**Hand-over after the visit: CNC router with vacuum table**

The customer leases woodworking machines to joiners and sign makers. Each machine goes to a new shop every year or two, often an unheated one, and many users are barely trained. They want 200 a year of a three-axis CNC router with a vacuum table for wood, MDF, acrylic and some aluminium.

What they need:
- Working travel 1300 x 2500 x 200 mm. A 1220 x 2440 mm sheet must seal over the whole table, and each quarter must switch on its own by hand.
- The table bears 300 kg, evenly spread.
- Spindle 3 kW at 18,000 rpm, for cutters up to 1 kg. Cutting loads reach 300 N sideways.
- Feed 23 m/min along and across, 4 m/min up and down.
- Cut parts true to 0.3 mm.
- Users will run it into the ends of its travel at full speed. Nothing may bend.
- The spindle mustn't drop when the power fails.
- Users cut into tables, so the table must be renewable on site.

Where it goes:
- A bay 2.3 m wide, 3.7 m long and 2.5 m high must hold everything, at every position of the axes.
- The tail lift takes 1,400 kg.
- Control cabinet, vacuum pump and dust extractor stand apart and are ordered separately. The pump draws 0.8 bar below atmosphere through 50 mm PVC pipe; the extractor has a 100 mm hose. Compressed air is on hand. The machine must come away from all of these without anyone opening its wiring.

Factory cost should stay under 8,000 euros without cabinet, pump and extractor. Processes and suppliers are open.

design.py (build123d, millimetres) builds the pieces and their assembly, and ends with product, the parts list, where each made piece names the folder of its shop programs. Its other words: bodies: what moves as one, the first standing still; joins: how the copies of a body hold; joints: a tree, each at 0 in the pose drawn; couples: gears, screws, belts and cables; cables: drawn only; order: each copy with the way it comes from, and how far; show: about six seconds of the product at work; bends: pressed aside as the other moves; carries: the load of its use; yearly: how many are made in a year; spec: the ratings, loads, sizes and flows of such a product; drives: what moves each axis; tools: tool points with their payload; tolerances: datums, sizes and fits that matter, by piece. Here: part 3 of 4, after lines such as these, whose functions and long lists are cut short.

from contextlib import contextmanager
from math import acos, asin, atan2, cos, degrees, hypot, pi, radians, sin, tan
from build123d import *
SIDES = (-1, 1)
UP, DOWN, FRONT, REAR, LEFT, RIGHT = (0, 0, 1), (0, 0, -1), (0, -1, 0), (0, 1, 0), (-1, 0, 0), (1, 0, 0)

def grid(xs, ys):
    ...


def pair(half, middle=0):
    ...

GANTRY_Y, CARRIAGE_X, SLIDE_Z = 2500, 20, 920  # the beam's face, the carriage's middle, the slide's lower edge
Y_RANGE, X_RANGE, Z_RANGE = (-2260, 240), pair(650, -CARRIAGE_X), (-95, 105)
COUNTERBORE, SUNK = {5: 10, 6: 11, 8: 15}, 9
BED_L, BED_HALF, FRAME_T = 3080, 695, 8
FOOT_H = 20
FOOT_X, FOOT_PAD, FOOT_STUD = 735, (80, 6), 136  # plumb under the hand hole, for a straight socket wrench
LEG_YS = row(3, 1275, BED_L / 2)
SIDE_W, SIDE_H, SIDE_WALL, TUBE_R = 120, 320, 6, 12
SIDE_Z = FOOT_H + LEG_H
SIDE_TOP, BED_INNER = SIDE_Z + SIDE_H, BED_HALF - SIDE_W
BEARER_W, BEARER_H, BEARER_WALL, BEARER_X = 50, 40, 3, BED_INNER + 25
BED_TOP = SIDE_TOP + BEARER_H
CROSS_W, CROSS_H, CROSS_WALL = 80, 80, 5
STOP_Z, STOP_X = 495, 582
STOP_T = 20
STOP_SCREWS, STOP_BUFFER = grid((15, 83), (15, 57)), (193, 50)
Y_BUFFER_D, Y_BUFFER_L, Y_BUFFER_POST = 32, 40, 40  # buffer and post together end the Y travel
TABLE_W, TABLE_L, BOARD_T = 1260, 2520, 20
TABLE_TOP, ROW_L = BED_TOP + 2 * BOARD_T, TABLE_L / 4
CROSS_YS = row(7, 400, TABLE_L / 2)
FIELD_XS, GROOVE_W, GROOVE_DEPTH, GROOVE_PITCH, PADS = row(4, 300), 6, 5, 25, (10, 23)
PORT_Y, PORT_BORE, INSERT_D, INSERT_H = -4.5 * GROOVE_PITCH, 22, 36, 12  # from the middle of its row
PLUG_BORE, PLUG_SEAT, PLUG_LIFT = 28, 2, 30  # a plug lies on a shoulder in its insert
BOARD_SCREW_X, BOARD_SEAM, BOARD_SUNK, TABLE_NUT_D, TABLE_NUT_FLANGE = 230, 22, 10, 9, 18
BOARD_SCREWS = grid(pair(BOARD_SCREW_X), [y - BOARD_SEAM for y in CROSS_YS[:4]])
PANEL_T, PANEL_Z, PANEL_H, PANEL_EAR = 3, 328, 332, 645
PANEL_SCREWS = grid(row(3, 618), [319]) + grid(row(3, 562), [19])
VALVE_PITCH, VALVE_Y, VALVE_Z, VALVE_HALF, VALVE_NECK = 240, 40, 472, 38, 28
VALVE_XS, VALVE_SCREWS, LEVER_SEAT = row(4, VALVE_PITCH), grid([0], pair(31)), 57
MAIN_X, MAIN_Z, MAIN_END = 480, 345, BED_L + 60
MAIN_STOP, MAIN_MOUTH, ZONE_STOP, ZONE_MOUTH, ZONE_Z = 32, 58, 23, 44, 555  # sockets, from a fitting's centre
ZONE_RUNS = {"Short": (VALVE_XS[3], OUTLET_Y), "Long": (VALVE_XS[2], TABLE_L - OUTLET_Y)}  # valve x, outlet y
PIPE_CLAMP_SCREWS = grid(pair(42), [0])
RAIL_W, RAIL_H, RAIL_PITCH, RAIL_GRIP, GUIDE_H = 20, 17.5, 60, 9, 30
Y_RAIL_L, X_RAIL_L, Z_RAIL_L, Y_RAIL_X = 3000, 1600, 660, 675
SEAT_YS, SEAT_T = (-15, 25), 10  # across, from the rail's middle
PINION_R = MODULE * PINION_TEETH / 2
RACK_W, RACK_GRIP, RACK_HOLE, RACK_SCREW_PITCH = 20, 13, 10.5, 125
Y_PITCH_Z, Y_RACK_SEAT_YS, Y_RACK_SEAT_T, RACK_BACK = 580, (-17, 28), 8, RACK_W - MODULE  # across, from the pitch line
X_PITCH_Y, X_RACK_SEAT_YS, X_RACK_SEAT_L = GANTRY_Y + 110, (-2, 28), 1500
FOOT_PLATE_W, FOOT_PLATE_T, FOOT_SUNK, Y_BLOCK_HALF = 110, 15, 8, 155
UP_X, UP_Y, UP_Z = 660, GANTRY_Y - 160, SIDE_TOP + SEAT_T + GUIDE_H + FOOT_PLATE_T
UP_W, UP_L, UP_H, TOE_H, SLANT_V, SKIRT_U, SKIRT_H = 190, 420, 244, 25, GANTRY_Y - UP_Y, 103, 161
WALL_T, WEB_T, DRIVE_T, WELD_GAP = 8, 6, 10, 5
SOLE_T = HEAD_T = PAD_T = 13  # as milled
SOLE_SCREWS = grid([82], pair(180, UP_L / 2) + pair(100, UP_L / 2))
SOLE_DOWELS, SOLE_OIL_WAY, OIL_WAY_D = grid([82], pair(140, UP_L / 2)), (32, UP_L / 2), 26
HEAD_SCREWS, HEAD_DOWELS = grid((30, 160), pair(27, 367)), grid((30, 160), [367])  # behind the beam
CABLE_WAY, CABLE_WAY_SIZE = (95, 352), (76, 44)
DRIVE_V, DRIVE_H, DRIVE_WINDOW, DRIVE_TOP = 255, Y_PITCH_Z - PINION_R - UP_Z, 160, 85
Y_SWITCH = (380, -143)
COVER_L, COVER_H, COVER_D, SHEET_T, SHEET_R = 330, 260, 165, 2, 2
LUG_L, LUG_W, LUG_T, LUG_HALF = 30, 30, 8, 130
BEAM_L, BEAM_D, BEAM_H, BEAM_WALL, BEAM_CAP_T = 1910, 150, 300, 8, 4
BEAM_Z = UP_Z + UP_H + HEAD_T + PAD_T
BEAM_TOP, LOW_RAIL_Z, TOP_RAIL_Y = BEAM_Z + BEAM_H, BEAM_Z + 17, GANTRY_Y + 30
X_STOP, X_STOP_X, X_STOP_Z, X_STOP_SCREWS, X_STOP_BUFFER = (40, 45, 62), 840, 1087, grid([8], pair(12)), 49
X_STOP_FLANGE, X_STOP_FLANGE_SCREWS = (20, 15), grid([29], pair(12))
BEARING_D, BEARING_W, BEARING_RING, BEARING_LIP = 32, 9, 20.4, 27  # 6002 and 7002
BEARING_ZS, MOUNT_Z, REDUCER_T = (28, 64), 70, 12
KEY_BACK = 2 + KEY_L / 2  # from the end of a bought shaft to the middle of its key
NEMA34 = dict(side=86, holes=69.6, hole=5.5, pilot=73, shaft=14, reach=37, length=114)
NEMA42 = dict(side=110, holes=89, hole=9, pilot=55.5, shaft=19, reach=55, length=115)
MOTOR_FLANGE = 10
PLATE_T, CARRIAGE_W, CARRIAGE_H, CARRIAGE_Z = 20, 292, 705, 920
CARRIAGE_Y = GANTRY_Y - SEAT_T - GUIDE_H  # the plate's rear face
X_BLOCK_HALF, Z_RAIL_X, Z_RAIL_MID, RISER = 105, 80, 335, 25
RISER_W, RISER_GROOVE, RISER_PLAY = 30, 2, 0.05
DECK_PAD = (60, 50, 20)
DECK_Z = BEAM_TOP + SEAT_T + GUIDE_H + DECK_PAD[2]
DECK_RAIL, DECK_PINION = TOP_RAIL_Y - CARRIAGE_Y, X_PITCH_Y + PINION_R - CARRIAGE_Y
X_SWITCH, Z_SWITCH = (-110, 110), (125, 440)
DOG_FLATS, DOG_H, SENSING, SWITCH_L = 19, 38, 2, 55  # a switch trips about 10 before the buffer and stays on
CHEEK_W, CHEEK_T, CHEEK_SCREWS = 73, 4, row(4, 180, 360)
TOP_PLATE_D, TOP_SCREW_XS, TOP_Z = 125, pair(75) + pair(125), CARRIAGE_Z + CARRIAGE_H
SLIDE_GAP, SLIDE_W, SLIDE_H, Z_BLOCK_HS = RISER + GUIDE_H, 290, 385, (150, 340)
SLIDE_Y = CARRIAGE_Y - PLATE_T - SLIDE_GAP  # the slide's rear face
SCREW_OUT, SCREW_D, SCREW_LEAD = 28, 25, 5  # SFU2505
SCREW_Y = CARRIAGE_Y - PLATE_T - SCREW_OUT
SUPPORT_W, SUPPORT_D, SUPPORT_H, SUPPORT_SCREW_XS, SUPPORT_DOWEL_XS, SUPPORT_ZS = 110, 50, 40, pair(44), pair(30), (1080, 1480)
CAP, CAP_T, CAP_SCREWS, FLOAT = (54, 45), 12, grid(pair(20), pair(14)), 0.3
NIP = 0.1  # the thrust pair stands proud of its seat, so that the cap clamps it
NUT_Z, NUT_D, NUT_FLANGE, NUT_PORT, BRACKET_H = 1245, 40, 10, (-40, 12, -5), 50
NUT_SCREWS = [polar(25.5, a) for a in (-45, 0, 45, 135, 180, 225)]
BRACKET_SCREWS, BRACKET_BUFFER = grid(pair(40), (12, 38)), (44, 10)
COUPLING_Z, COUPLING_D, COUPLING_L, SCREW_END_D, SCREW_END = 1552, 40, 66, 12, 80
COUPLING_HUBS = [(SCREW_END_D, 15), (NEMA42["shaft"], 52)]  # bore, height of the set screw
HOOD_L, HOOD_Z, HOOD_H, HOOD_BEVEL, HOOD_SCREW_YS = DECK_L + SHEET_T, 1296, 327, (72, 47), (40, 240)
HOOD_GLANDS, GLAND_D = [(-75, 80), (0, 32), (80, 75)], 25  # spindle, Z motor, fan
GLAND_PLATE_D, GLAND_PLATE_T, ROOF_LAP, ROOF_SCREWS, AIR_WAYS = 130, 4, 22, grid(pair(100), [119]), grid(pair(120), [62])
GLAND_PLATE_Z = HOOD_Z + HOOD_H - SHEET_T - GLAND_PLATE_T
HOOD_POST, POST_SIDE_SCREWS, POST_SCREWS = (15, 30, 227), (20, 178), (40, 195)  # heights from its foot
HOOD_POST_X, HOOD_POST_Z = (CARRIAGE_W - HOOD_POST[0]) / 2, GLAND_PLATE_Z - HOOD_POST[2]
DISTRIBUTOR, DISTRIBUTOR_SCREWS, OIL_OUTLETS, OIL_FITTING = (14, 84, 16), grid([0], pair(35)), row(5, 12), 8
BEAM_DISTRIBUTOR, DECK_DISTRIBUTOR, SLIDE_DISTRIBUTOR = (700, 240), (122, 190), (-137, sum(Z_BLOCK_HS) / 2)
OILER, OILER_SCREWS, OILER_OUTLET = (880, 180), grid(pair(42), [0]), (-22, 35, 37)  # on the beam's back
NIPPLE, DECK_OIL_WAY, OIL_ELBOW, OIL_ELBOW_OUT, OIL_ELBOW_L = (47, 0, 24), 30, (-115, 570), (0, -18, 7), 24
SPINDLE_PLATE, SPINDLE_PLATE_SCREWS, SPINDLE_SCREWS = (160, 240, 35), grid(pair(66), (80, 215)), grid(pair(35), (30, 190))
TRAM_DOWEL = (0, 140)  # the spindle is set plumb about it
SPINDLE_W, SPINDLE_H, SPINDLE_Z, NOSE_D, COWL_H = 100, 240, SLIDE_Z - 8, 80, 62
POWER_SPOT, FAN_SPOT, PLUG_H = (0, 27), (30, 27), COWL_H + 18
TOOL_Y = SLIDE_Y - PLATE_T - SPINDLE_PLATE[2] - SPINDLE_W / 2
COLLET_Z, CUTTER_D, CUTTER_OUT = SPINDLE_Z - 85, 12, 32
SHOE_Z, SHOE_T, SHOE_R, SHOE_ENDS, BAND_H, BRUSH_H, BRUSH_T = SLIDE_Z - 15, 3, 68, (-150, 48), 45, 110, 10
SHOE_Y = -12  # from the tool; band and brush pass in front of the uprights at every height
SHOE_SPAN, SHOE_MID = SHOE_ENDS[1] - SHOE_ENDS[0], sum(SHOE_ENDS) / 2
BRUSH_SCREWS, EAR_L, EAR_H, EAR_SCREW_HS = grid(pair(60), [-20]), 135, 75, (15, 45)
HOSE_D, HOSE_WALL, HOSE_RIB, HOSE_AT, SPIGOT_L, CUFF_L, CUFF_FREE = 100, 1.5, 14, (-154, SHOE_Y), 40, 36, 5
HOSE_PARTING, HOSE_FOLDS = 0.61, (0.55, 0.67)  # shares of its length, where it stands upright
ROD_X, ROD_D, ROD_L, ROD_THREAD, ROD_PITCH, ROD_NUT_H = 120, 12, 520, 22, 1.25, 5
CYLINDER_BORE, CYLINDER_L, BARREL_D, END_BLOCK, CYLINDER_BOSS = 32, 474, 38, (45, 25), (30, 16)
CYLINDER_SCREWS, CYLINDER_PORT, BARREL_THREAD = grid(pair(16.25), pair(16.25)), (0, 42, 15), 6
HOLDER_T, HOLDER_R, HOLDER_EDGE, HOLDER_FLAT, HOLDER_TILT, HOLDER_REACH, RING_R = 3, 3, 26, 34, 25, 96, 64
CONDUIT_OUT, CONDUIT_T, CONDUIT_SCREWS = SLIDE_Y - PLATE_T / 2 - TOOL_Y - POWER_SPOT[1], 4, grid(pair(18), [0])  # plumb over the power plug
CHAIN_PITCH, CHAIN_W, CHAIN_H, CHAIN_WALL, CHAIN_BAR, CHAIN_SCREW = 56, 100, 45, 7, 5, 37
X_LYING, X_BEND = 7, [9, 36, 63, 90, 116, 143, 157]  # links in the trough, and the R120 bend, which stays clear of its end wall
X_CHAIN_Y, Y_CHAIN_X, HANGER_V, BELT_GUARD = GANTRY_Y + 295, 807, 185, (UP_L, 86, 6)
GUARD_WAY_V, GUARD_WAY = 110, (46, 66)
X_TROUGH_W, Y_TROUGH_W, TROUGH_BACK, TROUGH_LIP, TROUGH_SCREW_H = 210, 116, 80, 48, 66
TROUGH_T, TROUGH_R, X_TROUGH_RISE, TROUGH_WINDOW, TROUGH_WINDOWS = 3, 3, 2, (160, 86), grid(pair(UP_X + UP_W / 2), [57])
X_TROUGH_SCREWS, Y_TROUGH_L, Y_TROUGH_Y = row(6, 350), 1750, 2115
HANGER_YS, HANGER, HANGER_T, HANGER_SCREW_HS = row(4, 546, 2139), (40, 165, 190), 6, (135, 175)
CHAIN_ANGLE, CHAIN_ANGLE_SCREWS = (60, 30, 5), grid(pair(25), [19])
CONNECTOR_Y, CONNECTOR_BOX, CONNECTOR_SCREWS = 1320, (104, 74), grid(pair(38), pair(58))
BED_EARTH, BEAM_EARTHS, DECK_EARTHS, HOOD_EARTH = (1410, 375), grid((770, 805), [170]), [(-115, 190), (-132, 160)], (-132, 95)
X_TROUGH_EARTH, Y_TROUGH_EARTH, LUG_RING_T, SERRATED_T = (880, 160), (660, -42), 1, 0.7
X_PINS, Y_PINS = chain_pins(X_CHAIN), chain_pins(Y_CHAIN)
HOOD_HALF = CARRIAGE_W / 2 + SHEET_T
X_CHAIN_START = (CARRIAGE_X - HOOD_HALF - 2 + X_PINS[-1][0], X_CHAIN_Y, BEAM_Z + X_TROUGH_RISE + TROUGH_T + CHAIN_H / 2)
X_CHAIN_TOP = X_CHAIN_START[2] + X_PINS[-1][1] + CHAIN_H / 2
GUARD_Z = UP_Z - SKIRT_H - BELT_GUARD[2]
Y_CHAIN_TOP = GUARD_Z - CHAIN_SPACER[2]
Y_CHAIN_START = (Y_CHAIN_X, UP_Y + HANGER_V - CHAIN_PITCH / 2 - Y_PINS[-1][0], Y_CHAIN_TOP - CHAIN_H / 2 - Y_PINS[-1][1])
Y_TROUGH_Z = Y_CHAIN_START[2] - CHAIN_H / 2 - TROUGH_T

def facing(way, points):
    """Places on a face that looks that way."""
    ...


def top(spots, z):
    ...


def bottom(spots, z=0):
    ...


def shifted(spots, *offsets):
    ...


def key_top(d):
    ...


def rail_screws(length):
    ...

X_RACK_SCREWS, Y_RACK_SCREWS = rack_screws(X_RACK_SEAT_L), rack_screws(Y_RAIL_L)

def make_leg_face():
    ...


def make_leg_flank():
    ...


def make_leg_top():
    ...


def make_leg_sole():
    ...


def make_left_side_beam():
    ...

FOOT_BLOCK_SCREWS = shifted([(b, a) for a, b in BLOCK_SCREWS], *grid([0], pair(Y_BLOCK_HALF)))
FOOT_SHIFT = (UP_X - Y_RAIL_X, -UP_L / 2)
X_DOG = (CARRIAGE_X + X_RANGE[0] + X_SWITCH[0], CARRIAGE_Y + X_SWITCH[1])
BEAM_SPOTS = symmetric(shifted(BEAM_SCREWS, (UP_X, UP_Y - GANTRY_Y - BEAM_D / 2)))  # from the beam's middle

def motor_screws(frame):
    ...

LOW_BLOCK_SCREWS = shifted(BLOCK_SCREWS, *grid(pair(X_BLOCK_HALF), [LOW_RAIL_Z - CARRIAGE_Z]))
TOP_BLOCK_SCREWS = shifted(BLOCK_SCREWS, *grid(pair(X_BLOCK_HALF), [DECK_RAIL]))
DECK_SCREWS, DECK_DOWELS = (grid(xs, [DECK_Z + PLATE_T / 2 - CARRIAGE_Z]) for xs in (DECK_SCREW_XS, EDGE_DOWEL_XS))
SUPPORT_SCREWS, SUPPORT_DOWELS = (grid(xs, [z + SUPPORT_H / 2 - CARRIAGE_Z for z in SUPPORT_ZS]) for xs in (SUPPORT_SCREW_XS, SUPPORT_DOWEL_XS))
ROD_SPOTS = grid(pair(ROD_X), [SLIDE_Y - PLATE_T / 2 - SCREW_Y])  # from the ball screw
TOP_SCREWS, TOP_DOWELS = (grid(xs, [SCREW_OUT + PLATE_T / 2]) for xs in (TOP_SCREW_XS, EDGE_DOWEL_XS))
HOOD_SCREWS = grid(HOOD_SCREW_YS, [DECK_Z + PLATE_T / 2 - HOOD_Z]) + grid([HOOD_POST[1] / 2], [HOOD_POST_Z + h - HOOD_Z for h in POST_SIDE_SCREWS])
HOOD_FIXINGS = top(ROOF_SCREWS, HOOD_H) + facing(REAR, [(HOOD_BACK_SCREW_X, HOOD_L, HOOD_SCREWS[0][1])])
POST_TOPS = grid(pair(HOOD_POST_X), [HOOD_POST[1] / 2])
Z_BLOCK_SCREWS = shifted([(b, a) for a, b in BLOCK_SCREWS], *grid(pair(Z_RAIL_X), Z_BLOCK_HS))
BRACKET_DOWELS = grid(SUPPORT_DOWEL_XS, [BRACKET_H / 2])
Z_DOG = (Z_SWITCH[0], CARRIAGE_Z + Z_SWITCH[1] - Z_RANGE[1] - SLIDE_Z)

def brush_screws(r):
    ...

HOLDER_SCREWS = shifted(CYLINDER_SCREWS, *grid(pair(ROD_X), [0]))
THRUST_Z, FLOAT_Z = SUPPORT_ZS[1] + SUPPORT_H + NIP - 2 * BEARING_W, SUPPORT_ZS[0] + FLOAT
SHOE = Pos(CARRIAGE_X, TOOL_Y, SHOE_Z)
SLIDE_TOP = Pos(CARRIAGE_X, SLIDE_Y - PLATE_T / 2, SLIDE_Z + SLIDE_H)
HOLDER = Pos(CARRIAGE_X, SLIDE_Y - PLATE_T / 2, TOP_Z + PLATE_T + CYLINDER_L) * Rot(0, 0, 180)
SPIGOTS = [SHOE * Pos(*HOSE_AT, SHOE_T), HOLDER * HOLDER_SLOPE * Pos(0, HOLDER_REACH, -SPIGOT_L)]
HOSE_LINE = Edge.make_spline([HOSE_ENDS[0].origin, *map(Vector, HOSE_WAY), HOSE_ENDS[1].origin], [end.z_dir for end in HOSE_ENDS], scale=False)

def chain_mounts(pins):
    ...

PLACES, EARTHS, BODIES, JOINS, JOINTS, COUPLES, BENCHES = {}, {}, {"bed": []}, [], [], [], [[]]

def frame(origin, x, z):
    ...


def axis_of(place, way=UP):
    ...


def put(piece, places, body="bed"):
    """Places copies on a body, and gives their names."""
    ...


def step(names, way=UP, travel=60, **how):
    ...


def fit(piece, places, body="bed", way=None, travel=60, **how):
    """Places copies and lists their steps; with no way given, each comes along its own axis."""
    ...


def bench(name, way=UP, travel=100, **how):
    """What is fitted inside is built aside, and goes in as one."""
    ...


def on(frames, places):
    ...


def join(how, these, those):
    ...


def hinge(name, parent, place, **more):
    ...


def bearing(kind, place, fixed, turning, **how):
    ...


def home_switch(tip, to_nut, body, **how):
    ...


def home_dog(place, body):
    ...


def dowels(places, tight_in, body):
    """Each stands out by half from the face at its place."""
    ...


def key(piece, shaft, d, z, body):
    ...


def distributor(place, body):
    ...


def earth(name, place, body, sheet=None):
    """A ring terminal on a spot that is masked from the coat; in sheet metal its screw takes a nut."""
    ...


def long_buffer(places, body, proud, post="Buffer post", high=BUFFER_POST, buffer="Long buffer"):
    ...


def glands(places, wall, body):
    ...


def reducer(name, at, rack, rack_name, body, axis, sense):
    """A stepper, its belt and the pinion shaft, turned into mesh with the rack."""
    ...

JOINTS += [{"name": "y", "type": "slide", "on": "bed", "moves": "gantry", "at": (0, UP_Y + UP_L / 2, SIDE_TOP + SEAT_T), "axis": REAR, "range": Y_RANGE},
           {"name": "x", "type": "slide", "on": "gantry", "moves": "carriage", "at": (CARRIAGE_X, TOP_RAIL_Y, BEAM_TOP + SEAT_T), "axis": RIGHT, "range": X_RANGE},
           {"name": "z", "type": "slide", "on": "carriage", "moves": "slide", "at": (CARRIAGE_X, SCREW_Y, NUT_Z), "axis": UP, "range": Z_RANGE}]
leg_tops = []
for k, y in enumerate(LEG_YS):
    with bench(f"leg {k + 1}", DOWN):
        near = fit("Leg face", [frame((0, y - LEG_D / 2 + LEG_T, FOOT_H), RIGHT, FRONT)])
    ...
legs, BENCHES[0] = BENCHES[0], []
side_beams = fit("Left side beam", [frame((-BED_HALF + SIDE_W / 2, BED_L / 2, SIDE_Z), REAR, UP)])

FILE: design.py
crossing = fit("Cross member", top(grid([0], CROSS_YS), BED_TOP - CROSS_H), way=RIGHT)
side_beams += fit("Right side beam", [frame((BED_HALF - SIDE_W / 2, BED_L / 2, SIDE_Z), REAR, UP)], way=RIGHT)
BENCHES[0] += legs
Y_RAILS = [frame((s * Y_RAIL_X, BED_L / 2, SIDE_TOP + SEAT_T), REAR, UP) for s in SIDES]
Y_RACKS = [frame((s * (BED_HALF + Y_RACK_SEAT_T), BED_L / 2, Y_PITCH_Z), (0, s, 0), (s, 0, 0)) for s in SIDES]
for s, beam, rail, rack in zip(SIDES, side_beams, Y_RAILS, Y_RACKS):
    join("weld", fit("Y rail seat", [rail * Pos(0, 0, -SEAT_T) * Rot(0, 0, 90 - 90 * s)]), [beam])
    join("weld", fit("Y rack seat", [rack * Pos(0, 0, -Y_RACK_SEAT_T)]), [beam])
    join("weld", fit("Bearer", [frame((s * BEARER_X, (TABLE_L + FRAME_T) / 2, SIDE_TOP), REAR, UP)]), [beam])
crossing += fit("Front frame", [frame((0, FRAME_T, SIDE_Z), RIGHT, FRONT)])
crossing += fit("Rear frame", [frame((0, BED_L, SIDE_Z), RIGHT, FRONT)], way=REAR)
join("weld", crossing + leg_tops, side_beams)
for k, spot in enumerate(grid(pair(FOOT_X), LEG_YS)):
    with bench(f"foot {k + 1}", DOWN, 160):
        fit("Levelling foot", top([spot], 0))
        fit("Foot nut", top([spot], FOOT_H - 10), travel=160)

# ---- Panel, valves, pipes and table
PANEL = frame((0, 0, PANEL_Z), RIGHT, FRONT)
VALVES = [frame((x, VALVE_Y, VALVE_Z), RIGHT, FRONT) for x in VALVE_XS]
ZONES = [(kind, Vector(s * ZONE_RUNS[kind][0], VALVE_Y, ZONE_Z), Vector(s * TABLE_W / 4, ZONE_RUNS[kind][1], ZONE_Z))
         for s, kind in ((-1, "Short"), (-1, "Long"), (1, "Long"), (1, "Short"))]
fit("Front panel", [PANEL])
fit("Button screw M5x10", on(PANEL, top(PANEL_SCREWS, PANEL_T)))
valve_elbows = []
with bench("manifold", path=[(0, 45, 0), (0, 0, -290), (0, -250, 0)]):
    last = fit("Manifold plug", facing(LEFT, [(VALVE_XS[0], VALVE_Y, MAIN_Z)]))
    for k, (valve, (kind, start, end)) in enumerate(zip(VALVES, ZONES), 1):
        tee = fit("Tee", [Pos(start.X, VALVE_Y, MAIN_Z)], way=RIGHT)
        join("glue", last + fit("Valve adaptor", [Pos(start.X, VALVE_Y, VALVE_Z - VALVE_HALF)]), tee)
        unit = put("Valve body", [valve]) + put("Valve ball", [valve], f"valve {k}")
        step(unit)
        hinge(f"valve {k}", "bed", valve * Rot(180, 0, 0), range=(0, 90), holds_by=unit)
        valve_elbows += fit("Valve elbow", [frame(start, end - start, DOWN)], way=UP)
        last = fit("Manifold pipe" if k < len(VALVES) else "Manifold nipple", facing(RIGHT, [(start.X + MAIN_STOP, VALVE_Y, MAIN_Z)]))
        join("glue", last, tee)
    main_elbow = fit("Main elbow", [frame((MAIN_X, VALVE_Y, MAIN_Z), LEFT, REAR)], way=RIGHT)
    join("glue", last, main_elbow)
fit("Valve screw", on(VALVES, top(VALVE_SCREWS, VALVE_Y + PANEL_T)))
for k, lever in enumerate(on(VALVES, [Pos(0, 0, LEVER_SEAT)]), 1):
    step(put("Valve lever", [lever], f"valve {k}") + put("Valve grip", [lever], f"valve {k}"), FRONT)
    fit("Lever nut", [lever * Pos(0, 0, 3)], f"valve {k}")
PIPE_CLAMPS = top(grid([MAIN_X], LEG_YS), SIDE_Z)
clamps = fit("Pipe clamp", PIPE_CLAMPS)
fit("Screw M6x16", on(PIPE_CLAMPS, top(PIPE_CLAMP_SCREWS, 10)))
main_pipe = fit("Main pipe", facing(REAR, [(MAIN_X, VALVE_Y + MAIN_STOP, MAIN_Z)]), travel=BED_L)
join("glue", main_pipe, main_elbow)
join("clamp", clamps, main_pipe)
drops = {}
for k in (0, 3, 1, 2):
    kind, start, end = ZONES[k]
    run = (end - start).normalized()
    zone_pipe = fit(f"{kind} zone pipe", facing(run, [start + run * ZONE_STOP]), travel=BED_L + 100)
    riser = fit("Zone elbow", [frame(end, -run, UP)], path=[tuple(run * 30), (0, 0, 150)])
    drops[k] = fit("Drop pipe", [Pos(end.X, end.Y, ZONE_Z + ZONE_STOP)], travel=100)
    join("glue", zone_pipe, [valve_elbows[k]] + riser)
    join("glue", drops[k], riser)
ENDS = [Pos(0, 0, 0), Pos(0, TABLE_L, 0) * Rot(0, 0, 180)]
BOARDS = [ENDS[end] * Pos(s * TABLE_W / 4, 0, BED_TOP) for end, s in ((0, -1), (1, 1), (1, -1), (0, 1))]
boards = []
for k, board in enumerate(BOARDS):
    boards += fit("Backing board", [board])
    join("glue", drops[k], boards[-1:])  # silicone, which lets go when the table is changed
    join("press", fit("Table nut", on(board, top(BOARD_SCREWS, BOARD_T - BOARD_SUNK))), boards[-1:])
fit("Screw M6x16", on(BOARDS, bottom(BOARD_SCREWS, -CROSS_WALL)), path=[(0, 0, -200), (0, 80, 0), (0, 0, -300)])
for end, under in zip(ENDS, (boards[::3], boards[1:3])):
    laid = []
    for piece, panel in zip(("End grid panel", "Grid panel"), on(end, top(grid([0], pair(ROW_L / 2, ROW_L)), BED_TOP + BOARD_T))):
        top_panel, inserts = fit(piece, [panel]), fit("Port insert", on(panel, top(grid(FIELD_XS, [PORT_Y]), BOARD_T - INSERT_H)))
        join("glue", top_panel, under + inserts + laid)  # PVC cement; it also seals the seam between the two rows, which crosses the channels
        laid += top_panel
PLUGS_OUT = {}  # The plugs lie in the rear ports, and are lifted out by their ribs wherever work is to be held.
for k, plug in enumerate(on(PLACES["Port insert"][8:], [Pos(0, 0, PLUG_SEAT)]), 1):
    PLUGS_OUT[f"plug {k}"] = PLUG_LIFT
    fit("Port plug", [plug], f"plug {k}")
    JOINTS.append({"name": f"plug {k}", "type": "slide", "on": "bed", "moves": f"plug {k}", "at": tuple(plug.position), "axis": UP, "range": (0, PLUG_LIFT), "comes_out": True})

# ---- Y guides and uprights
fit("Y rail", Y_RAILS)
fit("Screw M5x16", on(Y_RAILS, top(rail_screws(Y_RAIL_L), RAIL_GRIP)))
y_racks = fit("Y rack", Y_RACKS)
fit("Screw M6x20", on(Y_RACKS, top(Y_RACK_SCREWS, RACK_GRIP)))


def upright_point(s, u, v, h):
    return (s * (UP_X + u), UP_Y + v, UP_Z + h)


def wall_place(s, u, t):
    return frame(upright_point(s, u + t * (s < 0), 0, 0), REAR, RIGHT)


def web_place(s, v):
    return frame(upright_point(s, 0, v + WEB_T * (s > 0), 0), (s, 0, 0), (0, -s, 0))


def level_place(s, h, t):
    return frame(upright_point(s, 0, 0, h + t * (s < 0)), (s, 0, 0), (0, 0, s))


def block_pair(rail, middle, half):
    """Two blocks with their oil fittings toward each other."""
    return [rail * Pos(middle - half, 0, 0), rail * Pos(middle + half, 0, 0) * Rot(0, 0, 180)]

for s, rail, side in zip(SIDES, Y_RAILS, ("left", "right")):
    for guide in block_pair(rail, UP_Y + (UP_L - BED_L) / 2, Y_BLOCK_HALF):
        fit("Guide block", [guide], "gantry", REAR, 800)
    foot = frame((s * Y_RAIL_X, UP_Y + UP_L / 2, UP_Z - FOOT_PLATE_T), (s, 0, 0), UP)
    foot_plate = fit("Foot plate", [foot], "gantry")
    fit("Screw M5x12", on(foot, top(FOOT_BLOCK_SCREWS, FOOT_PLATE_T - FOOT_SUNK)), "gantry")
    join("press", fit("Dowel", on(foot, top(shifted(SOLE_DOWELS, FOOT_SHIFT), 0)), "gantry"), foot_plate)
    with bench(f"{side} upright", UP, 220):  # MAG welded
        sole = fit("Sole plate", [level_place(s, 0, SOLE_T)], "gantry", UP)
        drive = fit("Drive wall", [wall_place(s, SKIRT_U, DRIVE_T)], "gantry", (s, 0, 0))
        inner = fit("Inner wall", [wall_place(s, 0, WALL_T)], "gantry", UP)
        webs = fit("Toe web", [web_place(s, 0)], "gantry", FRONT) + fit("Rear web", [web_place(s, UP_L - WEB_T)], "gantry", REAR)
        join("weld", webs + sole, drive + inner)
        closing = fit("Slant web", [frame(upright_point(s, UP_W / 2, 0, TOE_H), RIGHT, (0, TOE_H - UP_H, SLANT_V))], "gantry")
        outer = fit("Outer wall", [wall_place(s, UP_W - WALL_T, WALL_T)], "gantry", (s, 0, 0))
        closing += fit("Head plate", [level_place(s, UP_H, HEAD_T)], "gantry", UP)
        lugs = grid(pair(LUG_HALF, DRIVE_V), (-SKIRT_H, COVER_H - SKIRT_H - 2 * SHEET_T - LUG_T))
        extras = fit("Cover lug", [Pos(*upright_point(s, UP_W + LUG_L / 2, v, h)) for v, h in lugs], "gantry", (s, 0, 0))
        extras += fit(f"{side.capitalize()} belt guard", [frame((s * Y_CHAIN_X, UP_Y + UP_L / 2, GUARD_Z), REAR, UP)], "gantry", DOWN)
        join("weld", closing, inner)
        join("weld", webs + closing + extras, outer)
    tip = facing((s, 0, 0), [(s * (BED_HALF + DOG_H + SENSING), UP_Y + Y_SWITCH[0], UP_Z + Y_SWITCH[1])])[0]
    home_switch(tip, UP_X + SKIRT_U - BED_HALF - DOG_H - SENSING - 6, "gantry", path=[(-32 * s, 0, 0), (0, 0, -60), (200 * s, 0, 0)])
    fit("Screw M10x25", on(foot, bottom(shifted(SOLE_SCREWS, FOOT_SHIFT))), "gantry", travel=40)

# ---- Beam
LOW_RAIL, TOP_RAIL = frame((0, GANTRY_Y - SEAT_T, LOW_RAIL_Z), RIGHT, FRONT), Pos(0, TOP_RAIL_Y, BEAM_TOP + SEAT_T)
X_RACK = frame((0, X_PITCH_Y, BEAM_TOP + SEAT_T), LEFT, UP)
BEAM = Pos(0, GANTRY_Y + BEAM_D / 2, BEAM_Z)
with bench("beam"):  # MAG welded
    beam = fit("Beam", [BEAM], "gantry")
    join("weld", beam, fit("Beam cap", [frame((s * (BEAM_L / 2 - BEAM_CAP_T), GANTRY_Y + BEAM_D / 2, BEAM_Z + BEAM_H / 2), REAR, (s, 0, 0)) for s in SIDES], "gantry"))
    join("weld", beam, fit("Beam pad", [level_place(s, UP_H + HEAD_T, PAD_T) for s in SIDES], "gantry", DOWN))
    join("weld", beam, fit("X rail seat", on([LOW_RAIL, TOP_RAIL], [Pos(0, 0, -SEAT_T)]), "gantry"))
    join("weld", beam, fit("X rack seat", [X_RACK * Pos(0, 0, -SEAT_T)], "gantry"))
for s in SIDES:
    fit("Screw M10x25", facing(UP, [upright_point(s, u, v, BEAM_Z - UP_Z) for u, v in HEAD_SCREWS]), "gantry")
fit("Screw M10x35", on(BEAM, top(BEAM_SPOTS, BEAM_WALL)), "gantry", travel=BEAM_H + 50)
# The gantry is run along its rails and squared before these screws are tightened; then the head plates are reamed through the pads, and dowelled.
for k, s in enumerate(SIDES, 1):
    dowels(facing(UP, [upright_point(s, u, v, UP_H + HEAD_T) for u, v in HEAD_DOWELS]), [f"Head plate-{k}"], "gantry")
join("press", fit("Hole plug", on(BEAM, top(BEAM_SPOTS, BEAM_H)), "gantry"), beam)
fit("X rail", [LOW_RAIL, TOP_RAIL], "gantry")
fit("Screw M5x16", on([LOW_RAIL, TOP_RAIL], top(rail_screws(X_RAIL_L), RAIL_GRIP)), "gantry")
x_rack = fit("X rack", [X_RACK], "gantry")
fit("Screw M6x20", on(X_RACK, top(X_RACK_SCREWS, RACK_GRIP)), "gantry")

# ---- Carriage, Z guides and ball screw
CARRIAGE, DECK = frame((CARRIAGE_X, CARRIAGE_Y, CARRIAGE_Z), RIGHT, FRONT), Pos(CARRIAGE_X, CARRIAGE_Y, DECK_Z)
SCREW, SLIDE = Pos(CARRIAGE_X, SCREW_Y, 0), frame((CARRIAGE_X, SLIDE_Y, SLIDE_Z), RIGHT, FRONT)
Z_RAILS = [CARRIAGE * Pos(x, Z_RAIL_MID, PLATE_T + RISER) * Rot(0, 0, 90) for x in pair(Z_RAIL_X)]
for guides in zip(*[block_pair(rail, CARRIAGE_X, X_BLOCK_HALF) for rail in (LOW_RAIL, TOP_RAIL)]):
    fit("Guide block", guides, "carriage", RIGHT, 1100)
fit("Deck pad", on(DECK, top(grid(pair(X_BLOCK_HALF), [DECK_RAIL]), -DECK_PAD[2])), "carriage")
deck = fit("Deck", [DECK], "carriage")
fit("Screw M5x45", on(DECK, top(TOP_BLOCK_SCREWS, PLATE_T)), "carriage")
dowels(on(CARRIAGE, top(DECK_DOWELS, 0)), deck, "carriage")
carriage_plate = fit("Carriage plate", [CARRIAGE], "carriage")
dowels(on(CARRIAGE, top(SUPPORT_DOWELS, PLATE_T)), carriage_plate, "carriage")
fit("Oil elbow", on(CARRIAGE, top([OIL_ELBOW], PLATE_T)), "carriage")
fit("Screw M5x16", on(CARRIAGE, top(LOW_BLOCK_SCREWS, PLATE_T - SUNK)), "carriage")
fit("Screw M8x25", on(CARRIAGE, top(DECK_SCREWS, PLATE_T - SUNK)), "carriage")
fit("Rail riser", [rail * Pos(0, 0, -RISER - RISER_GROOVE) * Rot(0, 0, turn) for rail, turn in zip(Z_RAILS, (0, 180))], "carriage")
fit("Z rail", Z_RAILS, "carriage")
fit("Screw M5x45", on(Z_RAILS, top(rail_screws(Z_RAIL_L), RAIL_GRIP)), "carriage")
for guides in zip(*[block_pair(rail, SLIDE_Z + sum(Z_BLOCK_HS) / 2 - CARRIAGE_Z - Z_RAIL_MID, (Z_BLOCK_HS[1] - Z_BLOCK_HS[0]) / 2) for rail in Z_RAILS]):
    fit("Guide block", guides, "slide", UP, 620)
BRACKET = SCREW * Pos(0, 0, NUT_Z)
with bench("ball screw", FRONT):
    ball_screw = put("Ball screw", [SCREW * Pos(0, 0, THRUST_Z)], "z screw") + put("Ball nut", [BRACKET], "slide")
    step(ball_screw)
    bracket = fit("Nut bracket", [BRACKET], "slide", travel=350)
    dowels(on(SLIDE, top(shifted(BRACKET_DOWELS, (0, NUT_Z - SLIDE_Z)), 0)), bracket, "slide")
    fit("Screw M6x20", on(BRACKET, bottom(NUT_SCREWS, -NUT_FLANGE)), "slide", travel=170)
    fit("Long buffer", on(BRACKET, bottom([BRACKET_BUFFER])), "slide")
    long_buffer(on(BRACKET, top([BRACKET_BUFFER], BRACKET_H)), "slide", 10)
    supports = [SCREW * Pos(0, 0, SUPPORT_ZS[1]), SCREW * Pos(0, 0, SUPPORT_ZS[0] + SUPPORT_H) * Rot(0, 180, 0)]
    fit("Thrust support", supports[:1], "carriage", travel=100)
    for z in (THRUST_Z, THRUST_Z + BEARING_W):
        join("press", bearing("Thrust bearing", SCREW * Pos(0, 0, z), "carriage", "z screw", travel=90), ball_screw[:1])
    caps = [supports[0] * Pos(0, 0, SUPPORT_H + NIP), supports[1] * Pos(0, 0, SUPPORT_H)]
    fit("Lock nut", caps[:1], "z screw", travel=70)
    fit("Floating support", supports[1:], "carriage")
    join("press", bearing("Ball bearing", SCREW * Pos(0, 0, FLOAT_Z), "carriage", "z screw", way=DOWN), ball_screw[:1])
    fit("Bearing cap", caps, "carriage", travel=70)
    fit("Screw M4x20", on(caps, top(CAP_SCREWS, CAP_T)), "carriage")
fit("Screw M8x55", on(CARRIAGE, top(SUPPORT_SCREWS, PLATE_T + SUPPORT_D - SUNK)), "carriage", travel=80)
with bench("slide", FRONT):
    dowels(on(SLIDE, top([TRAM_DOWEL], PLATE_T)), fit("Slide plate", [SLIDE], "slide"), "slide")
    home_dog(SLIDE * bottom([Z_DOG])[0], "slide")
    distributor(SLIDE * frame((*SLIDE_DISTRIBUTOR, 0), LEFT, DOWN), "slide")
fit("Screw M5x16", on(SLIDE, top(Z_BLOCK_SCREWS, PLATE_T - SUNK)), "slide")
fit("Screw M8x25", on(SLIDE, top(shifted(BRACKET_SCREWS, (0, NUT_Z - SLIDE_Z)), PLATE_T - SUNK)), "slide")
TOP_PLATE = SCREW * Pos(0, 0, TOP_Z)
Z_MOTOR = TOP_PLATE * Pos(0, 0, PLATE_T)
COUPLING = SCREW * Pos(0, 0, COUPLING_Z)
key("Ball screw key", SCREW, SCREW_END_D, THRUST_Z + SCREW_END - KEY_BACK, "z screw")
fit("Coupling", [COUPLING], "z screw", travel=90)
dowels(on(TOP_PLATE, top(TOP_DOWELS, 0)), carriage_plate, "carriage")
fit("Top plate", [TOP_PLATE], "carriage")
fit("Screw M8x35", on(TOP_PLATE, top(TOP_SCREWS, PLATE_T)), "carriage")
z_motor = put("Z stepper", [Z_MOTOR], "carriage") + put("Z stepper rotor", [Z_MOTOR], "z screw")
with bench("z motor", UP, 80):
    step(z_motor)
    key("Z motor key", Z_MOTOR, NEMA42["shaft"], KEY_BACK - NEMA42["reach"], "z screw")
fit("Screw M8x25", on(Z_MOTOR, top(motor_screws(NEMA42), MOTOR_FLANGE)), "carriage", travel=180)
fit("Set screw", on(COUPLING, facing(RIGHT, [(key_top(bore) + 10, 0, z) for bore, z in COUPLING_HUBS])), "z screw", travel=25)
hinge("z screw", "carriage", SCREW * Pos(0, 0, THRUST_Z))
COUPLES.append({"follows": "z screw", "drive": "z", "ratio": -360 / SCREW_LEAD, "between": ball_screw, "unit": True})
for s in SIDES:
    fit("Cheek", [frame((CARRIAGE_X + s * CARRIAGE_W / 2 - CHEEK_T * (s < 0), CARRIAGE_Y, CARRIAGE_Z), REAR, RIGHT)], "carriage", (s, 0, 0))
    fit("Button screw M5x12", on(CARRIAGE, facing((s, 0, 0), [(s * (CARRIAGE_W / 2 + CHEEK_T), h, PLATE_T / 2) for h in CHEEK_SCREWS])), "carriage")

# ---- Reducers, home switches and end stops
y_motors = [reducer(f"y {side}", rack * Pos(s * (UP_Y + DRIVE_V - BED_L / 2), -PINION_R, 0), rack, name, "gantry", "y", s)
            for s, side, rack, name in zip(SIDES, ("left", "right"), Y_RACKS, y_racks)]
x_motor = reducer("x", DECK * Pos(0, DECK_PINION, PLATE_T - MOUNT_Z), X_RACK, x_rack[0], "carriage", "x", -1)
DOGS = [facing((s, 0, 0), [(s * BED_HALF, UP_Y + Y_SWITCH[0] + Y_RANGE[1], UP_Z + Y_SWITCH[1])])[0] for s in SIDES]
for dog, body in zip(DOGS + [Pos(*X_DOG, BEAM_TOP)], ("bed", "bed", "gantry")):
    home_dog(dog, body)
home_switch(Pos(CARRIAGE_X + X_SWITCH[0], X_DOG[1], BEAM_TOP + DOG_H + SENSING), DECK_Z + PLATE_T - BEAM_TOP - DOG_H - SENSING, "carriage")
home_switch(on(CARRIAGE, bottom([Z_SWITCH], PLATE_T + SLIDE_GAP - DOG_H - SENSING))[0], PLATE_T + SLIDE_GAP - DOG_H - SENSING, "carriage")
for s, (y, out) in grid(SIDES, ((0, -1), (BED_L, 1))):
    face = lambda spots: facing((0, out, 0), [(s * (STOP_X + x), y + out * STOP_T, STOP_Z + z) for x, z in spots])
    fit("Stop plate", [frame((s * STOP_X, y + out * STOP_T * (s == out), STOP_Z), (s, 0, 0), (0, -s, 0))], way=(0, out, 0))
    fit("Screw M8x30", face(STOP_SCREWS))
    long_buffer(on(face([STOP_BUFFER]), bottom([(0, 0)], -STOP_T)), "bed", 12, "Y buffer post", Y_BUFFER_POST, "Y buffer")
X_STOPS = [frame((s * X_STOP_X, GANTRY_Y, X_STOP_Z), (s, 0, 0), FRONT) for s in SIDES]
fit("X stop", X_STOPS, "gantry")
fit("Screw M8x60", on(X_STOPS, top(X_STOP_SCREWS, X_STOP[2] - 10)), "gantry", travel=80)
fit("Stop screw", on(X_STOPS, top(X_STOP_FLANGE_SCREWS, X_STOP_FLANGE[1])), "gantry", travel=80)
fit("Buffer", on(X_STOPS, facing(LEFT, [(-X_STOP[0] / 2, 0, X_STOP_BUFFER)])), "gantry")

# ---- Spindle and shoe
SPINDLE, COLLET = Pos(CARRIAGE_X, TOOL_Y, SPINDLE_Z), Pos(CARRIAGE_X, TOOL_Y, COLLET_Z)
SPINDLE_MOUNT = SLIDE * Pos(0, 0, PLATE_T)
with bench("spindle", FRONT):
    spindle = put("Spindle case", [SPINDLE], "slide") + put("Spindle shaft", [COLLET], "spindle")
    step(spindle + put("Spindle cowl", [SPINDLE * Pos(0, 0, SPINDLE_H)], "slide"))
    fit("Spindle plate", [SPINDLE_MOUNT], "slide", REAR)
    fit("Screw M8x40", on(SPINDLE_MOUNT, bottom(SPINDLE_SCREWS, SUNK)), "slide")
fit("Screw M8x50", on(SPINDLE_MOUNT, top(SPINDLE_PLATE_SCREWS, SPINDLE_PLATE[2])), "slide", travel=140)
hinge("spindle", "slide", SPINDLE)
RIM = SHOE * Pos(SHOE_MID, SHOE_Y, 0)
with bench("shoe", path=[(0, 0, -75), (0, -200, 0)]):  # TIG welded
    shoe = fit("Shoe plate", [SHOE], "slide")
    rim = [fit("Shoe band", [RIM * Rot(0, 0, turn)], "slide", DOWN)[0] for turn in (0, 180)]
    ears = fit("Shoe ear", [frame((CARRIAGE_X + s * SPINDLE_PLATE[0] / 2 - SHOE_T * (s < 0), SLIDE_Y - PLATE_T, SHOE_Z + SHOE_T), REAR, RIGHT) for s in SIDES], "slide", UP)
    spigots = fit("Hose spigot", SPIGOTS[:1], "slide")
    join("weld", shoe, rim + ears + spigots)
    fit("Brush", [RIM], "slide", DOWN)
    fit("Button screw M5x12", on(RIM, brush_screws(SHOE_R)), "slide")
for s in SIDES:
    fit("Button screw M5x12", on(SPINDLE_MOUNT, facing((s, 0, 0), [(s * (SPINDLE_PLATE[0] / 2 + SHOE_T), h, SPINDLE_PLATE[2] / 2) for h in EAR_SCREW_HS])), "slide")
with bench("cutter", path=[(0, 0, -85), (0, -200, 0)]):
    fit("Collet nut", [COLLET], "spindle")
    # The nut stays loose until it is on the spindle, whose taper closes the collet
    join("clamp", fit("Collet", [COLLET], "spindle"), fit("Cutter", [COLLET], "spindle", DOWN))

# ---- Oil, covers, troughs and chains
X_TROUGH, Y_TROUGH = Pos(0, GANTRY_Y + BEAM_D, BEAM_Z + X_TROUGH_RISE), frame((Y_CHAIN_X, Y_TROUGH_Y, Y_TROUGH_Z), FRONT, UP)
HANGERS = [frame((BED_HALF, y, Y_TROUGH_Z - HANGER_T), FRONT, UP) for y in HANGER_YS]
with bench("x trough", path=[(0, 0, 20), (0, 350, 0)]):
    fit("X trough", [X_TROUGH], "gantry")
    fit("Trough grommet", on(X_TROUGH, top(TROUGH_WINDOWS, 0)), "gantry")
fit("Button screw M6x10", on(X_TROUGH, facing(REAR, [(x, TROUGH_T, TROUGH_SCREW_H) for x in X_TROUGH_SCREWS])), "gantry")
with bench("y trough", RIGHT, 350):  # MAG welded
    join("weld", fit("Y trough", [Y_TROUGH]), fit("Trough hanger", HANGERS, way=LEFT, travel=130))
fit("Screw M6x16", on(HANGERS, facing(REAR, [(0, HANGER_T, h) for h in HANGER_SCREW_HS])))


def beam_back(x, h):
    return (x, GANTRY_Y + BEAM_D, BEAM_Z + h)


fit("Oiler", [Pos(*beam_back(*OILER))], "gantry", REAR)
fit("Screw M5x12", on(Pos(0, 5, 0), facing(REAR, [beam_back(*spot) for spot in shifted(OILER_SCREWS, OILER)])), "gantry", travel=80)
distributor(frame(beam_back(*BEAM_DISTRIBUTOR), UP, REAR), "gantry")
distributor(DECK * Pos(*DECK_DISTRIBUTOR, PLATE_T), "carriage")
earth("bed", frame((BED_HALF, *BED_EARTH), FRONT, RIGHT), "bed")
earth("y trough", Y_TROUGH * Pos(*Y_TROUGH_EARTH, TROUGH_T), "bed", TROUGH_T)
earth("x trough", X_TROUGH * frame((*X_TROUGH_EARTH, TROUGH_T), FRONT, UP), "gantry", TROUGH_T)
for k, (on_beam, on_deck) in enumerate(zip(BEAM_EARTHS, DECK_EARTHS), 1):
    earth(f"beam {k}", frame(beam_back(*on_beam), DOWN, REAR), "gantry")
    earth(f"deck {k}", DECK * frame((*on_deck, PLATE_T), REAR, UP), "carriage")
GLAND_PLATE, HOOD_POSTS = Pos(CARRIAGE_X, CARRIAGE_Y, GLAND_PLATE_Z), top(shifted(POST_TOPS, (CARRIAGE_X, CARRIAGE_Y)), HOOD_POST_Z)
HOOD = Pos(CARRIAGE_X, CARRIAGE_Y, HOOD_Z)
ANGLE = frame((CARRIAGE_X - HOOD_HALF, X_CHAIN_Y, X_CHAIN_TOP), REAR, UP)


def bolted(places, body, sheet=SHEET_T):
    """Screws and self-locking nuts through a 5 mm flange and a sheet."""
    fit("Screw M5x16", places, body, travel=20)
    fit("Nut M5", on(places, bottom([(0, 0)], -5 - sheet)), body, travel=15)


def hood_screws(s):
    return on(HOOD, facing((s, 0, 0), [(s * HOOD_HALF, y, z) for y, z in HOOD_SCREWS]))


with bench("cable entry", REAR, 420):  # the lands under its screws and the hood's are masked from the coat, and carry the earth
    fit("Gland plate", [GLAND_PLATE], "carriage")
    glands(on(GLAND_PLATE, top(HOOD_GLANDS, GLAND_PLATE_T)), GLAND_PLATE_T, "carriage")
    fit("Grommet", on(GLAND_PLATE, top(AIR_WAYS, GLAND_PLATE_T)), "carriage")
    earth("hood", GLAND_PLATE * frame((*HOOD_EARTH, 0), REAR, DOWN), "carriage", GLAND_PLATE_T)
    fit("Hood post", HOOD_POSTS, "carriage", DOWN)
    fit("Button screw M5x12", on(GLAND_PLATE, top(POST_TOPS, GLAND_PLATE_T)), "carriage")
fit("Screw M5x45", on(HOOD_POSTS, facing(REAR, [(0, HOOD_POST[1] / 2, h) for h in POST_SCREWS])), "carriage")
with bench("hood side", LEFT):
    fit("Left hood side", [HOOD * frame((-HOOD_HALF, 0, 0), REAR, RIGHT)], "carriage", LEFT)
    fit("Window grommet", [frame((CARRIAGE_X - HOOD_HALF, X_CHAIN_Y, X_CHAIN_TOP - CHAIN_H / 2), REAR, RIGHT)], "carriage", LEFT)
    fit("Chain angle", [ANGLE], "carriage", LEFT)
    bolted(on(ANGLE, facing(REAR, [(x, CHAIN_ANGLE[2], z) for x, z in CHAIN_ANGLE_SCREWS])), "carriage")
fit("Button screw M5x10", hood_screws(-1), "carriage")
for s in SIDES:
    cover = frame(upright_point(s, UP_W + COVER_D, DRIVE_V, COVER_H / 2 - SKIRT_H - SHEET_T), REAR, (-s, 0, 0))
    fit("Drive cover", [cover], "gantry", (s, 0, 0), 120)
    for way in SIDES:
        fit("Button screw M5x10", on(cover, facing((0, way, 0), [(x, way * COVER_H / 2, COVER_D - LUG_L / 2) for x in pair(LUG_HALF)])), "gantry", travel=30)
X_CHAIN_AT, Y_CHAIN_AT = frame(X_CHAIN_START, LEFT, UP), frame(Y_CHAIN_START, REAR, UP)
fit("Chain spacer", [frame((Y_CHAIN_X, UP_Y + HANGER_V, Y_CHAIN_TOP), REAR, UP)], "gantry", DOWN)
for piece, at, pins, fixed, moving, screw in (("X chain", X_CHAIN_AT, X_PINS, "gantry", "carriage", "Button screw M5x10"), ("Y chain", Y_CHAIN_AT, Y_PINS, "bed", "gantry", "Screw M5x25")):
    fit(piece, [at], fixed, in_place="threaded")  # one chain, rolled into its trough
    fit(piece + " upper run", [at], moving, in_place="threaded")
    bolted(on(at, chain_mounts(pins)[:2]), fixed, TROUGH_T)
    fit(screw, on(at, chain_mounts(pins)[2:]), moving, travel=28)
CONNECTOR = Pos(Y_CHAIN_X, CONNECTOR_Y, Y_TROUGH_Z + TROUGH_T)
fit("Base connector", [CONNECTOR])
bolted(on(CONNECTOR, top(CONNECTOR_SCREWS, 5)), "bed", TROUGH_T)
with bench("hood", REAR, 420):  # TIG welded; it goes on after the wiring
    join("weld", fit("Hood", [HOOD], "carriage"), fit("Right hood side", [HOOD * frame((CARRIAGE_W / 2, 0, 0), REAR, RIGHT)], "carriage"))
fit("Button screw M5x10", hood_screws(1) + on(HOOD, HOOD_FIXINGS), "carriage")

# ---- Balance cylinders and hose
CYLINDERS, RODS = on(TOP_PLATE, top(ROD_SPOTS, PLATE_T)), on(SLIDE_TOP, top(grid(pair(ROD_X), [0]), 0))
with bench("conduit bracket", FRONT):
    fit("Conduit bracket", [SLIDE_TOP], "slide")
    glands([SLIDE_TOP * Pos(0, -CONDUIT_OUT, CONDUIT_T)], CONDUIT_T, "slide")
fit("Screw M5x12", on(SLIDE_TOP, top(CONDUIT_SCREWS, CONDUIT_T)), "slide")
for k, (cylinder, rod) in enumerate(zip(CYLINDERS, RODS), 1):
    with bench(f"cylinder {k}", UP, 400):
        covers = put("Cylinder head", [cylinder], "carriage") + put("Cylinder cap", [cylinder * Pos(0, 0, CYLINDER_L) * Rot(0, 180, 0)], "carriage")
        step(covers + put("Balance cylinder", [cylinder * Pos(0, 0, END_BLOCK[1] - BARREL_THREAD)], "carriage") + put("Piston rod", [rod * Pos(0, 0, ROD_NUT_H + 2)], "slide"))
        fit("Rod nut", [rod], "slide", DOWN)
fit("Screw M6x30", on(CYLINDERS, bottom(CYLINDER_SCREWS, -PLATE_T)), "carriage")
with bench("hose holder"):  # TIG welded
    holder = fit("Hose holder", [HOLDER], "carriage")
    spigots += fit("Holder spigot", SPIGOTS[1:], "carriage", axis_of(SPIGOTS[1], DOWN))
    join("weld", holder, spigots[1:])
fit("Screw M6x16", on(HOLDER, top(HOLDER_SCREWS, HOLDER_T)), "carriage")
# One hose runs from shoe to holder, and its folds take up the Z stroke (1.16 to 1.36 m; 1.6 m when drawn out).
for piece, spigot, place, body, way, back in zip(("Dust hose", "Dust hose upper run"), spigots, SPIGOTS, ("slide", "carriage"), (UP, DOWN), (DOWN, UP)):
    with bench(piece.lower(), path=[tuple(Vector(axis_of(place, way)) * 45), (0, -300, 0)]):
        hose = fit(piece, [SHOE], body)
        join("clamp", fit("Hose clamp", [place * Pos(0, 0, SPIGOT_L / 2)], body, axis_of(place, back)) + [spigot], hose)


# ======== Cables
def at_point(place, *point):
    return (place * Pos(*point)).position


def lane(trunk, across, up):
    """One cable's corners in a bundle that sets out along +y."""
    offset, corners = Vector(across, 0, up), []
    ways = [(b[1] - a[1]).normalized() for a, b in zip(trunk, trunk[1:])]
    for (body, point, *radius), before, after in zip(trunk, ways[:1] + ways, ways + ways[-1:]):
        offset -= before * (offset.dot(before + after) / before.dot(before + after))
        corners.append((body, point + offset, *[r - up for r in radius]))
    return corners


def cable(d, corners, finish="black rubber", bend=3.5):
    """Straight runs between corners (body, point, radius), which are rounded to so many diameters unless a radius is given."""
    points = [Vector(corner[1]) for corner in corners]
    ways = [(b - a).normalized() for a, b in zip(points, points[1:])]
    through = [(corners[0][0], points[0], ways[0])]
    for (body, _, *radius), point, before, after in zip(corners[1:], points[1:], ways, ways[1:]):
        cut = (radius[0] if radius else bend * d) * tan(radians(before.get_angle(after)) / 2)
        through += [(body, point - before * cut, before), (body, point + after * cut, after)]
    through.append((corners[-1][0], points[-1], ways[-1]))
    return {"d": d, "finish": finish, "through": [[body, tuple(point), tuple(way)] for body, point, way in through]}


def carried(body, *points):
    return [(body, Vector(point)) for point in points]


def moved(point, x=None, y=None, z=None):
    return Vector(*[old if new is None else new for old, new in zip(point, (x, y, z))])


def chain_bend(body, at, pins, radius):
    return [(body, at_point(at, x, 0, z), radius) for x, z in pins]


LOW_RUN, HIGH_RUN, CROSS_RUN = Y_CHAIN_TOP - CHAIN_H / 2, UP_Z + 115, X_CHAIN_START[2]
RISER_X, RISER_Y, _ = upright_point(1, *CABLE_WAY, 0)
TO_UPRIGHT = (carried("bed", moved(Y_CHAIN_START, y=CONNECTOR_Y + CONNECTOR_BOX[1] / 2)) + chain_bend("bed", Y_CHAIN_AT, Y_PINS[22:29], 118)
              + carried("gantry", (Y_CHAIN_X, UP_Y + GUARD_WAY_V, LOW_RUN), (Y_CHAIN_X, UP_Y + GUARD_WAY_V, HIGH_RUN), (Y_CHAIN_X, UP_Y + 185, HIGH_RUN)))
TO_TROUGH = TO_UPRIGHT + carried("gantry", (RISER_X, UP_Y + 280, HIGH_RUN), (RISER_X, RISER_Y, HIGH_RUN), (RISER_X, RISER_Y, CROSS_RUN))
TRUNK = (TO_TROUGH + carried("gantry", (RISER_X, X_CHAIN_Y, CROSS_RUN)) + chain_bend("gantry", X_CHAIN_AT, X_PINS[X_LYING:X_LYING + len(X_BEND) + 1], 113)
         + chain_bend("carriage", X_CHAIN_AT, X_PINS[-2:-1], 113) + carried("carriage", (CARRIAGE_X - 100, X_CHAIN_Y, X_CHAIN_TOP - CHAIN_H / 2)))

MOTOR_PLUGS = [at_point(place, 0, NEMA34["side"] / 2 + 10, NEMA34["length"] - 35) for place in PLACES["Stepper"]]  # left, right, X
SWITCH_TAILS = [at_point(place, 0, 0, SWITCH_L) for place in PLACES["Home switch"]]  # left, right, X, Z
GLANDS = [place.position for place in PLACES["Gland"]]  # spindle, Z motor, fan, slide
POWER_PLUG, FAN_PLUG = (at_point(SPINDLE, *spot, SPINDLE_H + PLUG_H) for spot in (POWER_SPOT, FAN_SPOT))


def into_upright(s, across, end):
    """From the base connector to a plug that faces the hollow of an upright."""
    corners = lane(TO_UPRIGHT if s > 0 else TO_TROUGH, across, 7)
    last, shaft = corners[-1][1], moved(end, x=s * Y_CHAIN_X + across)
    if s < 0:
        over = moved(last, y=RISER_Y + across + 17, z=CROSS_RUN + 35)
        corners += carried("gantry", over, moved(over, x=-RISER_X), moved(over, x=-RISER_X, z=HIGH_RUN + 50))
    return corners + carried("gantry", moved(shaft, z=HIGH_RUN + 7), shaft, end)


def into_hood(across, up, high, *points):
    """From the base connector into the hood, up to that height, and on."""
    *corners, (_, end) = lane(TRUNK, across, up)
    end += (up, 0, 0)
    return corners + carried("carriage", end, *[moved(end, z=high)] * bool(high), *points)


# Both loops pass beside the Z motor. They rise and fall by half the stroke, and are drawn at one height
SPINDLE_LOOP = [("carriage", moved(GLANDS[0], z=1830), 90), ("carriage", moved(GLANDS[0], y=GLANDS[3].Y, z=1830), 90), ("carriage", moved(GLANDS[3], z=1560), 250)]
FAN_LOOP = [("carriage", moved(GLANDS[2], z=1815), 95), ("carriage", moved(GLANDS[2], y=FAN_PLUG.Y, z=1815), 95),
            ("carriage", moved(GLANDS[2], y=FAN_PLUG.Y, z=1520), 300), ("slide", FAN_PLUG + (0, 0, 20), 100), ("slide", FAN_PLUG)]
HOSE_STRETCH = [[body, tuple(SHOE.position + HOSE_LINE @ end), tuple(HOSE_LINE % end)] for body, end in zip(("slide", "carriage"), HOSE_FOLDS)]
AIR_LINES = []
for across, high, grommet, cylinder in zip((-20, -27), (1520, 1508), PLACES["Grommet"], CYLINDERS):
    port = at_point(cylinder, *CYLINDER_PORT)
    AIR_LINES.append(into_hood(across, -7, high, moved(grommet.position, z=high), moved(grommet.position, z=port.Z), port))

LUGS = {name: [at_point(place, x, 0, 4) for x in (50, 22)] for name, place in EARTHS.items()}  # the last corner, and the barrel
EARTH_OUT, EARTH_RISER = at_point(CONNECTOR, Y_TROUGH_EARTH[1], 0, 60), lane(TO_TROUGH, -6, 7)
EARTH_BACK = at_point(CONNECTOR, Y_TROUGH_EARTH[1], CONNECTOR_BOX[1] / 2, 22)
EARTH_WIRES = [carried("bed", EARTH_OUT, EARTH_OUT + (0, 0, 30), *LUGS["bed"]),
               carried("bed", EARTH_BACK, EARTH_BACK + (0, 25, 0), *LUGS["y trough"]),
               EARTH_RISER + carried("gantry", moved(EARTH_RISER[-1][1], z=BEAM_Z + 70), *LUGS["beam 1"]),
               carried("gantry", *reversed(LUGS["beam 2"]), *LUGS["x trough"]),
               into_hood(0, 7, 1375, *LUGS["deck 1"]),
               carried("carriage", *reversed(LUGS["deck 2"]), *LUGS["hood"])]


# ---- Oil lines: oiler -> beam -> four Y blocks; beam -> deck -> four X blocks; deck -> slide -> four Z blocks and the ball nut
# The main line runs through the distributors from end to end, so that each point has just one metered outlet before it.
def oil_ports(place):
    """A distributor's outlets, and its two ends."""
    w, long, high = DISTRIBUTOR
    return [at_point(place, -w / 2 - OIL_FITTING, y, high / 2) for y in OIL_OUTLETS], [at_point(place, 0, y, high / 2) for y in pair(long / 2 + OIL_FITTING)]


(SLIDE_OUT, SLIDE_IN), (BEAM_OUT, BEAM_IN), (DECK_OUT, DECK_IN) = map(oil_ports, PLACES["Oil distributor"])
NIPPLES = [at_point(place, *NIPPLE) for place in PLACES["Guide block"]]
Y_NIPPLES, X_NIPPLES, Z_NIPPLES = NIPPLES[:4], NIPPLES[4:8], NIPPLES[8:]
PUMP, NUT_IN = at_point(PLACES["Oiler"][0], *OILER_OUTLET), at_point(BRACKET, *NUT_PORT)
ELBOW_IN, ELBOW_OUT = (at_point(PLACES["Oil elbow"][0], *end) for end in ((0, 0, -OIL_ELBOW_L), OIL_ELBOW_OUT))
CHAIN_FEED = into_hood(24, 7, 1365, moved(DECK_IN[1], y=X_CHAIN_Y + 24, z=1365), DECK_IN[1] + (0, 30, 0), DECK_IN[1])[len(TO_TROUGH) + 1:]
BEAM_ONWARD, DECK_ONWARD = BEAM_IN[0] - (30, 0, 0), DECK_IN[0] - (0, 30, 0)
CHAIN_ENTRY, OIL_LOOP_Z = moved(CHAIN_FEED[0][1], x=BEAM_ONWARD.X), SLIDE_IN[0].Z - 85  # the slide's feed hangs in a rolling loop
OIL_LINES = [carried("gantry", PUMP, moved(PUMP, z=BEAM_IN[1].Z), BEAM_IN[1] + (30, 0, 0), BEAM_IN[1]),
             carried("gantry", BEAM_IN[0], BEAM_ONWARD, moved(BEAM_ONWARD, z=BEAM_Z + 160), moved(CHAIN_ENTRY, z=BEAM_Z + 80), CHAIN_ENTRY) + CHAIN_FEED,
             carried("carriage", DECK_IN[0], DECK_ONWARD, moved(DECK_ONWARD, z=DECK_Z + 90), ELBOW_IN + (0, 50, 0), ELBOW_IN),
             [("carriage", ELBOW_OUT), ("slide", moved(ELBOW_OUT, z=OIL_LOOP_Z), 21), ("slide", moved(SLIDE_IN[0], z=OIL_LOOP_Z), 21), ("slide", SLIDE_IN[0])]]
for (s, t), outlet, nipple in zip(grid(SIDES, SIDES), BEAM_OUT[:2] + BEAM_OUT[3:], Y_NIPPLES):  # along the beam's back, and down each upright
    riser = Vector(s * (RISER_X + 33), RISER_Y - 5 * t, BEAM_Z + 120 + 5 * s * t)
    drop = moved(upright_point(s, SOLE_OIL_WAY[0], SOLE_OIL_WAY[1] + 3 * t, 0), z=UP_Z + 50 - 5 * t)
    along = [moved(riser, y=outlet.Y)] * (s < 0)
    OIL_LINES.append(carried("gantry", outlet, moved(outlet, z=riser.Z), *along, riser, moved(riser, z=drop.Z), moved(drop, y=riser.Y), drop,
                             moved(drop, z=nipple.Z), nipple - (0, 25 * t, 0), nipple))
for k, (outlet, nipple) in enumerate(zip(DECK_OUT, reversed(X_NIPPLES))):  # over the deck, and down through it
    low, rise = k % 2, moved(outlet, x=CARRIAGE_X + 90, z=outlet.Z + 30 + 6 * k)
    drop = Vector(CARRIAGE_X + (6 if k < 2 else -6), TOP_RAIL_Y - 7 * low, rise.Z)
    forward = [moved(drop, z=DECK_Z - 18), moved(drop, y=nipple.Y, z=DECK_Z - 18)] * low
    OIL_LINES.append(carried("carriage", outlet, moved(rise, z=outlet.Z), rise, moved(rise, y=drop.Y), drop, *forward, moved(nipple, x=drop.X), nipple))
for outlet, nipple in zip(SLIDE_OUT[:3:2], Z_NIPPLES[::2]):  # behind the slide to its left blocks
    OIL_LINES.append(carried("slide", outlet, moved(nipple, z=outlet.Z), nipple))
for outlet, nipple, x, y, t in zip(SLIDE_OUT[3:], Z_NIPPLES[1::2], (104.5, 107.5), (9.5, 3), (1, -1)):  # over the nut bracket to the right ones
    over = [Vector(CARRIAGE_X + s * x, SLIDE_Y + y, SLIDE_Z + SLIDE_H + 6) for s in SIDES]
    OIL_LINES.append(carried("slide", outlet, moved(over[0], z=outlet.Z), *over, moved(over[1], z=nipple.Z + 25 * t), nipple + (0, 0, 25 * t), nipple))
NUT_LANE = moved(SLIDE_OUT[1], x=CARRIAGE_X - 60)
OIL_LINES.append(carried("slide", SLIDE_OUT[1], NUT_LANE, NUT_LANE + (0, 0, 25), moved(NUT_IN, x=NUT_LANE.X) - (0, 0, 30), moved(NUT_IN, x=NUT_LANE.X), NUT_IN))


def copies(name, piece):
    return [place * piece for place in PLACES[name]]


if __name__ == "__main__":
    assembly = Compound(children=[
        *copies("Leg face", make_leg_face()),  # Leg face
        *copies("Leg flank", make_leg_flank()),  # Leg flank
        *copies("Leg top", make_leg_top()),  # Leg top
        *copies("Leg sole", make_leg_sole()),  # Leg sole
        *copies("Left side beam", make_left_side_beam()),  # Left side beam
